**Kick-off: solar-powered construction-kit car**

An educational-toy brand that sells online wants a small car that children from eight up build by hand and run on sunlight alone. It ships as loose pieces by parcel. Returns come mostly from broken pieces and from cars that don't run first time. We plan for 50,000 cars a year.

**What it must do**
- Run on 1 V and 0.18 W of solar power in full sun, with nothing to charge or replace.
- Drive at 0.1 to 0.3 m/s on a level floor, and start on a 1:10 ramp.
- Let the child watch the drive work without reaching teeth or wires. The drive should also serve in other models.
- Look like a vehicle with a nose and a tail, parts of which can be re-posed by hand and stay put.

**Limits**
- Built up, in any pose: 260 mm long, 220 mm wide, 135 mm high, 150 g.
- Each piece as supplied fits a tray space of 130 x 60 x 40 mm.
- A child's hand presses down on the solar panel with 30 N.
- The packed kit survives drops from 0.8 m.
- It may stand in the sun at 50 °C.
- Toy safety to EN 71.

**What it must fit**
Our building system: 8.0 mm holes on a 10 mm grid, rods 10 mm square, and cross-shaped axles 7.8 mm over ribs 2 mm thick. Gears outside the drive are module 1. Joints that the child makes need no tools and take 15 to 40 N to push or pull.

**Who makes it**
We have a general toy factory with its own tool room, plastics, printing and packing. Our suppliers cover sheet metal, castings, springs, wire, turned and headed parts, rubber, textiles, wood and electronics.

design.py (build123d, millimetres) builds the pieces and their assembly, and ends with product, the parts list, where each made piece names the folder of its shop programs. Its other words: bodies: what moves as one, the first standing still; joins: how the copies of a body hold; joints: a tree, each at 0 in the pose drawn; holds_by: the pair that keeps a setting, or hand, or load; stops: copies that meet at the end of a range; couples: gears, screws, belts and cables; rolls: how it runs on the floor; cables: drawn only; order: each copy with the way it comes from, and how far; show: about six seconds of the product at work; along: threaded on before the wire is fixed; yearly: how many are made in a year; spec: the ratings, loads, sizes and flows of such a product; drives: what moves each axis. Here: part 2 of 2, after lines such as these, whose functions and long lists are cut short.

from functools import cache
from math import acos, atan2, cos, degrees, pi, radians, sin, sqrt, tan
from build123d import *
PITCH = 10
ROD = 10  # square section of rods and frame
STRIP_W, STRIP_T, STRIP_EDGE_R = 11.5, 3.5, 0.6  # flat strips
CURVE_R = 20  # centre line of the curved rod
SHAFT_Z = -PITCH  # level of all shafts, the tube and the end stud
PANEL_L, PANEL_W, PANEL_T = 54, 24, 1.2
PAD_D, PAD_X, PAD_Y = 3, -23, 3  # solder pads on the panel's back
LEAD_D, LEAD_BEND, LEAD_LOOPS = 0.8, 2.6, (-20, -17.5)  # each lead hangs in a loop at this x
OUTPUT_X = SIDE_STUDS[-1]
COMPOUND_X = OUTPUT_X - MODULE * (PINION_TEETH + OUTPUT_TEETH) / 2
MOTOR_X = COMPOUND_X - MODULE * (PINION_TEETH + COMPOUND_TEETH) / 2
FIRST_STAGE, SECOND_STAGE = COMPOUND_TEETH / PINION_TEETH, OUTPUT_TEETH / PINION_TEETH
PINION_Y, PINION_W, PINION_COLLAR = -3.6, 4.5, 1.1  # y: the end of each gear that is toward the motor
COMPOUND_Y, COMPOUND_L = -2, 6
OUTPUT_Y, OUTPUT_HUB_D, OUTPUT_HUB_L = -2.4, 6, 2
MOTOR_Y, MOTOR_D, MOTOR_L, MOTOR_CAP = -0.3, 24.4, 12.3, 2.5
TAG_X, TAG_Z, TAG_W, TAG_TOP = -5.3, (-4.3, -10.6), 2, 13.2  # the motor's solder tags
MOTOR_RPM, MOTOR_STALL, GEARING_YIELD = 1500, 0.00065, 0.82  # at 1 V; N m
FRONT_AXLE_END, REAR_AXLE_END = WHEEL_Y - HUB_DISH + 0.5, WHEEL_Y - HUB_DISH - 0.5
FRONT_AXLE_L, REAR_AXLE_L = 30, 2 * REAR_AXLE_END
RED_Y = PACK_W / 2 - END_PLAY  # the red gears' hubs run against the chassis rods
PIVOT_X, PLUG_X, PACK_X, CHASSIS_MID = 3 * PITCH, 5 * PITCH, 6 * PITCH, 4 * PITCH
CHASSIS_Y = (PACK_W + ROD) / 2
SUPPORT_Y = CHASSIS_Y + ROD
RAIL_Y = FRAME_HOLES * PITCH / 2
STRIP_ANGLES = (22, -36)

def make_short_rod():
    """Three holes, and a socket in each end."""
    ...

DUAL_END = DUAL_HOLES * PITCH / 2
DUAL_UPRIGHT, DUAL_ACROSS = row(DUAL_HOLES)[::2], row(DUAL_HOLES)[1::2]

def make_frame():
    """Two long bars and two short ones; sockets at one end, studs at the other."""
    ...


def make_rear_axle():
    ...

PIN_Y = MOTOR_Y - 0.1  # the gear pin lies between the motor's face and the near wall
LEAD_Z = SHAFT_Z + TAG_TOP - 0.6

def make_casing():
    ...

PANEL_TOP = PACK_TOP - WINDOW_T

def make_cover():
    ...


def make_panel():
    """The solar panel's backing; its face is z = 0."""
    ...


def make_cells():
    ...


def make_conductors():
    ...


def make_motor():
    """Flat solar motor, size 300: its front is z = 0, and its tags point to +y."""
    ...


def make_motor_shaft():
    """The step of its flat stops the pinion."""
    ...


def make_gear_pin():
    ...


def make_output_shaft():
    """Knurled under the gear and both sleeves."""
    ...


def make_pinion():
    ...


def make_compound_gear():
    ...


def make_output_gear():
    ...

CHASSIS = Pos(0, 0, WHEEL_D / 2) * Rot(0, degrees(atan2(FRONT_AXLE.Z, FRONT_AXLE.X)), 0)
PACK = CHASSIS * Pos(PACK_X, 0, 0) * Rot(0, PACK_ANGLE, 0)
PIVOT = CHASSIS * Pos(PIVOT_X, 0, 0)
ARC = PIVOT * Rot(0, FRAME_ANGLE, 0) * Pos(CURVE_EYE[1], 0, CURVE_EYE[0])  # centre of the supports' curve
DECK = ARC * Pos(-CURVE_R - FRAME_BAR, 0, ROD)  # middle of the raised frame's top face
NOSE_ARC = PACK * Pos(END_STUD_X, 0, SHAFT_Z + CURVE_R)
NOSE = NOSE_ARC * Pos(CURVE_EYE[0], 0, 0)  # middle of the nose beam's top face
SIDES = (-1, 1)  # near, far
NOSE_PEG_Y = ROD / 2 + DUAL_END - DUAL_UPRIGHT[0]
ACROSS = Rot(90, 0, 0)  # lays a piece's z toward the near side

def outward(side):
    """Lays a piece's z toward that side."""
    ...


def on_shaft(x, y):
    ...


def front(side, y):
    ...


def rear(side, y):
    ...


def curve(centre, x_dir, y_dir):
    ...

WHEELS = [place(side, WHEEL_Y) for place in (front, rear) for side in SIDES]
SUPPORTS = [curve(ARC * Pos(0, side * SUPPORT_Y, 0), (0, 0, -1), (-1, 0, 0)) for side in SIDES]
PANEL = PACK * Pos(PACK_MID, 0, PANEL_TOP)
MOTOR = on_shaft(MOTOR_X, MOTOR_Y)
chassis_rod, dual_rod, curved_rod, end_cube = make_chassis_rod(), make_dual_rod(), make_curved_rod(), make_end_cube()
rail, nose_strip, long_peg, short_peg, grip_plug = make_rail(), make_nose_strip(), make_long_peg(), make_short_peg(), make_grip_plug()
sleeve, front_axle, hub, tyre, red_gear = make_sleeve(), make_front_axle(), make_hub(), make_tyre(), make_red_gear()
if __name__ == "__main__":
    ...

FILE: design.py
    assembly = Compound(children=[
        PACK * make_casing(),  # Casing-1
        PACK * make_cover(),  # Cover-1
        PANEL * make_panel(),  # Solar panel-1
        PANEL * make_cells(),  # Solar cells-1
        PANEL * make_conductors(),  # Panel conductors-1
        MOTOR * make_motor(),  # Motor-1
        MOTOR * make_motor_shaft(),  # Motor shaft-1
        on_shaft(MOTOR_X, PINION_Y) * make_pinion(),  # Pinion-1
        on_shaft(COMPOUND_X, PIN_Y) * make_gear_pin(),  # Gear pin-1
        on_shaft(COMPOUND_X, COMPOUND_Y) * make_compound_gear(),  # Compound gear-1
        on_shaft(OUTPUT_X, 0) * make_output_shaft(),  # Output shaft-1
        on_shaft(OUTPUT_X, OUTPUT_Y) * make_output_gear(),  # Output gear-1
        *[front(side, 0) * sleeve for side in SIDES],  # Sleeve
        *[front(side, FRONT_AXLE_END - FRONT_AXLE_L / 2) * front_axle for side in SIDES],  # Front axle
        *[CHASSIS * Pos(CHASSIS_MID, side * CHASSIS_Y, 0) * ACROSS * chassis_rod for side in SIDES],  # Chassis rod
        rear(1, 0) * make_rear_axle(),  # Rear axle-1
        *[rear(side, RED_Y) * Rot(180, 0, 0) * red_gear for side in SIDES],  # Red gear
        *[place * hub for place in WHEELS],  # Hub
        *[place * tyre for place in WHEELS],  # Tyre
        *[CHASSIS * Pos(PLUG_X, side * (CHASSIS_Y + ROD / 2), 0) * outward(side) * grip_plug for side in SIDES],  # Grip plug
        *[PIVOT * Pos(0, side * (CHASSIS_Y + ROD / 2), 0) * outward(-side) * Rot(0, 0, 90) * long_peg for side in SIDES],  # Long peg
        *[place * curved_rod for place in SUPPORTS],  # Curved rod
        *[ARC * Pos(0, side * SUPPORT_Y, -CURVE_R) * Rot(0, 90, 0) * end_cube for side in SIDES],  # End cube
        *[ARC * Pos(-CURVE_R, side * SUPPORT_Y, 0) * short_peg for side in SIDES],  # Short peg
        DECK * Pos(0, -ROD / 2, -ROD / 2) * Rot(0, 0, 90) * make_frame(),  # Frame-1
        DECK * Pos(0, RAIL_Y, -ROD / 2) * Rot(0, 0, 180) * ACROSS * dual_rod,  # Dual rod-1
        *[DECK * Pos(-PITCH, side * RAIL_Y, STRIP_T / 2) * rail for side in SIDES],  # Rail
        *[DECK * Pos(x, side * RAIL_Y, STRIP_T) * long_peg for side in SIDES for x in DUAL_ACROSS],  # Long peg
        curve(NOSE_ARC, (1, 0, 0), (0, 0, -1)) * curved_rod,  # Curved rod-3
        *[NOSE * Pos(0, side * (ROD / 2 + DUAL_END), -ROD / 2) * Rot(0, 0, -90 * side) * dual_rod for side in SIDES],  # Dual rod
        NOSE_ARC * Pos(CURVE_R, 0, ROD / 2) * Rot(0, 0, 90) * make_short_rod(),  # Short rod-1
        *[NOSE * Pos(0, side * NOSE_PEG_Y, STRIP_T / 2) * Rot(0, 0, angle) * Pos(-PITCH, 0, 0) * nose_strip for side, angle in zip(SIDES, STRIP_ANGLES)],  # Nose strip
        *[NOSE * Pos(0, side * NOSE_PEG_Y, STRIP_T) * long_peg for side in SIDES],  # Long peg
    ])


def spot(place, x=0, y=0, z=0):
    return list((place * Pos(x, y, z)).position)


def way(place, x, y, z):
    return list((place * Pos(x, y, z)).position - place.position)


def moulded(material, finish, *names):
    return {name: {"folder": name.lower().replace(" ", "_"), "material": material, "finish": finish} for name in names}


def copies(name, *numbers):
    return [f"{name}-{n}" for n in numbers]


def put(names, source=None, travel=20):
    return {"put": names if isinstance(names, list) else [names], **({"from": source, "travel": travel} if source else {})}


def lead(finish, tag, pad_y, loop_x):
    """From a motor tag through its notch in the guard, down in a loop of slack behind that, and up to its pad."""
    tag_y, pad_z = MOTOR_Y - tag, PANEL_TOP - PANEL_T - LEAD_D / 2
    back, down, up = (-1, 0, 0), (0, 0, -1), (0, 0, 1)
    points = [
        ((MOTOR_X + TAG_X - TAG_W / 2, tag_y, LEAD_Z), back),
        ((loop_x + LEAD_BEND, tag_y, LEAD_Z), back),
        ((loop_x, tag_y, LEAD_Z - LEAD_BEND), down),
        ((loop_x, tag_y, SHAFT_Z), down),
        ((loop_x, (tag_y + pad_y) / 2, SHAFT_Z - (tag_y - pad_y) / 2), (0, -1, 0)),
        ((loop_x, pad_y, SHAFT_Z), up),
        ((loop_x, pad_y, pad_z - LEAD_BEND), up),
        ((loop_x - LEAD_BEND, pad_y, pad_z), back),
        ((PAD_X - PAD_D / 4, pad_y, pad_z), back),
    ]
    return {"d": LEAD_D, "finish": finish, "through": [["power pack", spot(PACK, *at), way(PACK, *heading)] for at, heading in points]}


NEAR, FAR = [0, -1, 0], [0, 1, 0]
PACK_UP, DECK_UP = way(PACK, 0, 0, 1), way(DECK, 0, 0, 1)
MOTOR_NAME = "small brushed DC solar motor 300, 1 V, 1500 rpm, 0.13 A stalled, shaft with a flat"
PANEL_NAME = "small solar panel 1 V 0.18 W, two cells, 54 x 24 x 1.2"
RATIO = FIRST_STAGE * SECOND_STAGE
STALL_TORQUE = MOTOR_STALL * RATIO * GEARING_YIELD
PACK_RANGE = [-2.2, 1.8]  # from its outer studs on the chassis rods to its cover under the frame
TILT_RANGE = [-50.1, 1.2]  # from the rear tyres to the ridge on the pack's cover
STRIP_RANGES = [[-10.8, 230.7], [-216.7, 24.8]]  # between a front tyre and the short rod

product = {
    "name": "Solar construction car",
    "yearly": 50000,
    "pieces": {
        **moulded("ABS", "#ece6dc plastic", "Chassis rod", "Frame", "Dual rod", "Curved rod", "Short rod", "End cube", "Rail", "Nose strip"),
        **moulded("acetal (POM)", "#dc2018 plastic", "Long peg", "Short peg", "Grip plug", "Red gear"),
        **moulded("acetal (POM)", "#2a2c30 plastic", "Front axle", "Rear axle"),
        **moulded("ABS", "#b9bcc8 plastic", "Hub"),
        **moulded("TPE", "#1c1e24 plastic", "Tyre"),
        **moulded("PC", "clear", "Casing", "Cover"),
        **moulded("acetal (POM)", "white plastic", "Pinion", "Output gear"),
        **moulded("acetal (POM)", "#c4c2c8 plastic", "Sleeve"),
        **moulded("PA6", "white plastic", "Compound gear"),
        "Output shaft": {"folder": "output_shaft", "material": "stainless steel 420", "finish": "stainless steel"},
        "Gear pin": {"bought": "needle roller DIN 5402 2 x 12.8", "material": "steel", "finish": "steel", "grams": 0.3},
        "Motor": {"bought": MOTOR_NAME, "material": "steel", "finish": "zinc steel", "grams": 20.5},
        "Motor shaft": {"bought": MOTOR_NAME, "material": "steel", "finish": "steel", "grams": 0.5},
        "Solar panel": {"bought": PANEL_NAME, "material": "fibreglass and epoxy", "finish": "#c8c8d0 plastic", "grams": 2.4},
        "Solar cells": {"bought": PANEL_NAME, "material": "silicon", "finish": "#1c2444 paint", "grams": 0.5},
        "Panel conductors": {"bought": PANEL_NAME, "material": "tinned copper", "finish": "tinned", "grams": 0.1},
    },
    "bodies": {
        "chassis": [c for name in ("Chassis rod", "Grip plug", "Long peg") for c in copies(name, 1, 2)],
        "power pack": ["Casing-1", "Cover-1", "Solar panel-1", "Solar cells-1", "Panel conductors-1", "Motor-1", "Gear pin-1",
                       "Curved rod-3", "Short rod-1", *copies("Dual rod", 2, 3), *copies("Long peg", 7, 8)],
        "front wheels": ["Output shaft-1", "Output gear-1", *[c for name in ("Sleeve", "Front axle", "Hub", "Tyre") for c in copies(name, 1, 2)]],
        "rear wheels": ["Rear axle-1", *copies("Red gear", 1, 2), *copies("Hub", 3, 4), *copies("Tyre", 3, 4)],
        "compound gear": ["Compound gear-1"],
        "rotor": ["Motor shaft-1", "Pinion-1"],
        "raised frame": ["Frame-1", "Dual rod-1", *copies("Long peg", 3, 4, 5, 6), *[c for name in ("Curved rod", "End cube", "Short peg", "Rail") for c in copies(name, 1, 2)]],
        "near strip": ["Nose strip-1"],
        "far strip": ["Nose strip-2"],
    },
    "joins": [
        ["Cover-1", "Casing-1", "snap"],
        ["Solar panel-1", "Cover-1", "glue"],  # with a clear adhesive, after both leads are soldered
        *[[a, b, "press"] for a, b in [
            ("Motor-1", "Casing-1"), ("Gear pin-1", "Casing-1"), ("Pinion-1", "Motor shaft-1"), ("Output gear-1", "Output shaft-1"),
            ("Frame-1", "Dual rod-1"), ("Long peg-3", "Frame-1"), ("Long peg-4", "Frame-1"), ("Long peg-5", "Dual rod-1"), ("Long peg-6", "Dual rod-1"),
            ("Curved rod-3", "Casing-1"), ("Short rod-1", "Curved rod-3"),
            *[(f"Hub-{n}", f"Tyre-{n}") for n in (1, 2, 3, 4)],
            *[pair for n in (1, 2) for pair in [
                (f"Sleeve-{n}", "Output shaft-1"), (f"Front axle-{n}", f"Sleeve-{n}"), (f"Hub-{n}", f"Front axle-{n}"),
                (f"Red gear-{n}", "Rear axle-1"), (f"Hub-{n + 2}", "Rear axle-1"),
                (f"Grip plug-{n}", f"Chassis rod-{n}"), (f"Long peg-{n}", f"Chassis rod-{n}"),
                (f"End cube-{n}", f"Curved rod-{n}"), (f"Short peg-{n}", f"Curved rod-{n}"), (f"Short peg-{n}", "Frame-1"),
                (f"Long peg-{2 * n + 1}", f"Rail-{n}"), (f"Long peg-{2 * n + 2}", f"Rail-{n}"),
                (f"Dual rod-{n + 1}", "Curved rod-3"), (f"Long peg-{n + 6}", f"Dual rod-{n + 1}"),
            ]],
        ]],
    ],
    "joints": [
        # The pack hangs on its two middle studs, one in each rod, whose friction bears ten times what the car's weight asks.
        # Under a hand it settles 2 degrees, on to its outer studs.
        {"name": "pack tilt", "type": "hinge", "on": "chassis", "moves": "power pack", "at": spot(PACK), "axis": FAR, "range": PACK_RANGE, "holds_by": ["Casing-1", "Chassis rod-1"]},
        {"name": "front wheels", "type": "hinge", "on": "power pack", "moves": "front wheels", "at": spot(PACK, OUTPUT_X, 0, SHAFT_Z), "axis": FAR},
        {"name": "compound gear", "type": "hinge", "on": "power pack", "moves": "compound gear", "at": spot(PACK, COMPOUND_X, COMPOUND_Y - COMPOUND_L / 2, SHAFT_Z), "axis": FAR},
        {"name": "rotor", "type": "hinge", "on": "power pack", "moves": "rotor", "at": spot(MOTOR), "axis": FAR},
        {"name": "rear wheels", "type": "hinge", "on": "chassis", "moves": "rear wheels", "at": spot(CHASSIS), "axis": FAR},
        # Long peg-2 in Curved rod-2 holds the tilt just as the near pair does
        {"name": "frame tilt", "type": "hinge", "on": "chassis", "moves": "raised frame", "at": spot(PIVOT), "axis": FAR, "range": TILT_RANGE, "holds_by": ["Long peg-1", "Curved rod-1"]},
        *[{"name": name, "type": "hinge", "on": "power pack", "moves": name, "at": spot(NOSE, 0, side * NOSE_PEG_Y, STRIP_T / 2), "axis": PACK_UP, "range": limits,
           "holds_by": [f"Long peg-{n + 6}", f"Nose strip-{n}"]} for n, name, side, limits in zip((1, 2), ("near strip", "far strip"), SIDES, STRIP_RANGES)],
    ],
    "stops": [
        {"joint": joint, "at": at, "between": [moving, fixed]}
        for joint, limits, moving, ends in [
            ("frame tilt", TILT_RANGE, "Frame-1", ("Tyre-3", "Cover-1")),
            ("near strip", STRIP_RANGES[0], "Nose strip-1", ("Tyre-1", "Short rod-1")),
            ("far strip", STRIP_RANGES[1], "Nose strip-2", ("Short rod-1", "Tyre-2")),
        ]
        for at, fixed in zip(limits, ends)
    ] + [{"joint": "pack tilt", "at": at, "between": pair} for at, pair in zip(PACK_RANGE, (["Casing-1", "Chassis rod-1"], ["Cover-1", "Frame-1"]))],
    "couples": [
        {"follows": "compound gear", "drive": "front wheels", "ratio": -SECOND_STAGE, "between": ["Compound gear-1", "Output gear-1"]},
        {"follows": "rotor", "drive": "compound gear", "ratio": -FIRST_STAGE, "between": ["Pinion-1", "Compound gear-1"]},
    ],
    "drives": [{"joint": "front wheels", "by": ["Motor-1", "Motor shaft-1"], "rated": round(STALL_TORQUE / 3, 4), "peak": round(STALL_TORQUE, 4), "speed": round(6 * MOTOR_RPM / RATIO), "brake": False}],
    "rolls": {"along": [1, 0, 0], "wheels": [["front wheels", "Tyre-1"], ["rear wheels", "Tyre-3"]], "driven_by": "front wheels"},
    # One rail: the panel gives 1 V and 0.18 A in full sun, straight to the motor (0.13 A stalled) by a red and a black lead of 30 AWG.
    # Red is plus, on the tag that makes the car run nose first. There is no driver, switch, sensor or brake: shade stops the car.
    "cables": [lead("red plastic", TAG_Z[0], -PAD_Y, LEAD_LOOPS[0]), lead("black plastic", TAG_Z[1], PAD_Y, LEAD_LOOPS[1])],
    "order": [
        {"group": "output", "steps": [put("Output shaft-1"), put("Output gear-1", NEAR)]},
        {"group": "compound", "steps": [put("Gear pin-1"), put("Compound gear-1", NEAR)]},
        {"group": "motor", "steps": [put(["Motor-1", "Motor shaft-1"]), put("Pinion-1", NEAR)]},
        {"group": "cover", "steps": [put("Cover-1"), put(["Solar panel-1", "Solar cells-1", "Panel conductors-1"], way(PACK, 0, 0, -1))]},
        put("Casing-1"), put("@output", PACK_UP, 35), put("Sleeve-1", NEAR), put("Sleeve-2", FAR),
        put("@compound", PACK_UP, 35), put("@motor", PACK_UP, 35),  # each gear rolls into mesh as it goes down
        put("@cover", PACK_UP),  # after the leads are soldered and pressed into their notches
        put("Chassis rod-1", NEAR),
        {"group": "rear axle", "steps": [put("Rear axle-1"), put("Red gear-1", NEAR, 50), put("Red gear-2", FAR, 50)]},
        put("@rear axle", FAR, 50), put("Chassis rod-2", FAR, 45),
        put(["Long peg-1", "Grip plug-1"], NEAR), put(["Long peg-2", "Grip plug-2"], FAR),
        *[step for n, side in ((1, NEAR), (2, FAR)) for step in [
            {"group": f"support {n}", "steps": [put(f"Curved rod-{n}"), put(f"End cube-{n}", way(DECK, 1, 0, 0)), put(f"Short peg-{n}", DECK_UP)]},
            put(f"@support {n}", side),
        ]],
        {"group": "frame", "steps": [put("Frame-1"), put("Dual rod-1", FAR), put(copies("Rail", 1, 2), DECK_UP), put(copies("Long peg", 3, 4, 5, 6), DECK_UP)]},
        put("@frame", DECK_UP, 30),
        put("Curved rod-3", way(PACK, 1, 0, 0)), put("Dual rod-2", NEAR), put("Dual rod-3", FAR), put("Short rod-1", PACK_UP),
        put(copies("Nose strip", 1, 2), PACK_UP), put(copies("Long peg", 7, 8), PACK_UP),
        put("Front axle-1", NEAR), put("Front axle-2", FAR),
        *[step for n, side in zip((1, 2, 3, 4), (NEAR, FAR) * 2) for step in [
            {"group": f"wheel {n}", "steps": [put(f"Tyre-{n}"), put(f"Hub-{n}", side)]},
            put(f"@wheel {n}", side, 40),
        ]],
    ],
    "show": [
        {"move": {"frame tilt": -28, "near strip": 125, "far strip": -125}, "seconds": 1.2},
        {"move": {"frame tilt": 0, "near strip": 0, "far strip": 0}, "seconds": 1.2},
        {"move": {"front wheels": 1440}, "seconds": 3.6, "steady": True},
    ],
    # The load is a child's hand that presses down on the pack.
    "spec": {"grams": 130, "volts": 1, "watts": 0.18, "loads": [{"on": "Cover-1", "newtons": 30, "way": [0, 0, -1]}]},
}
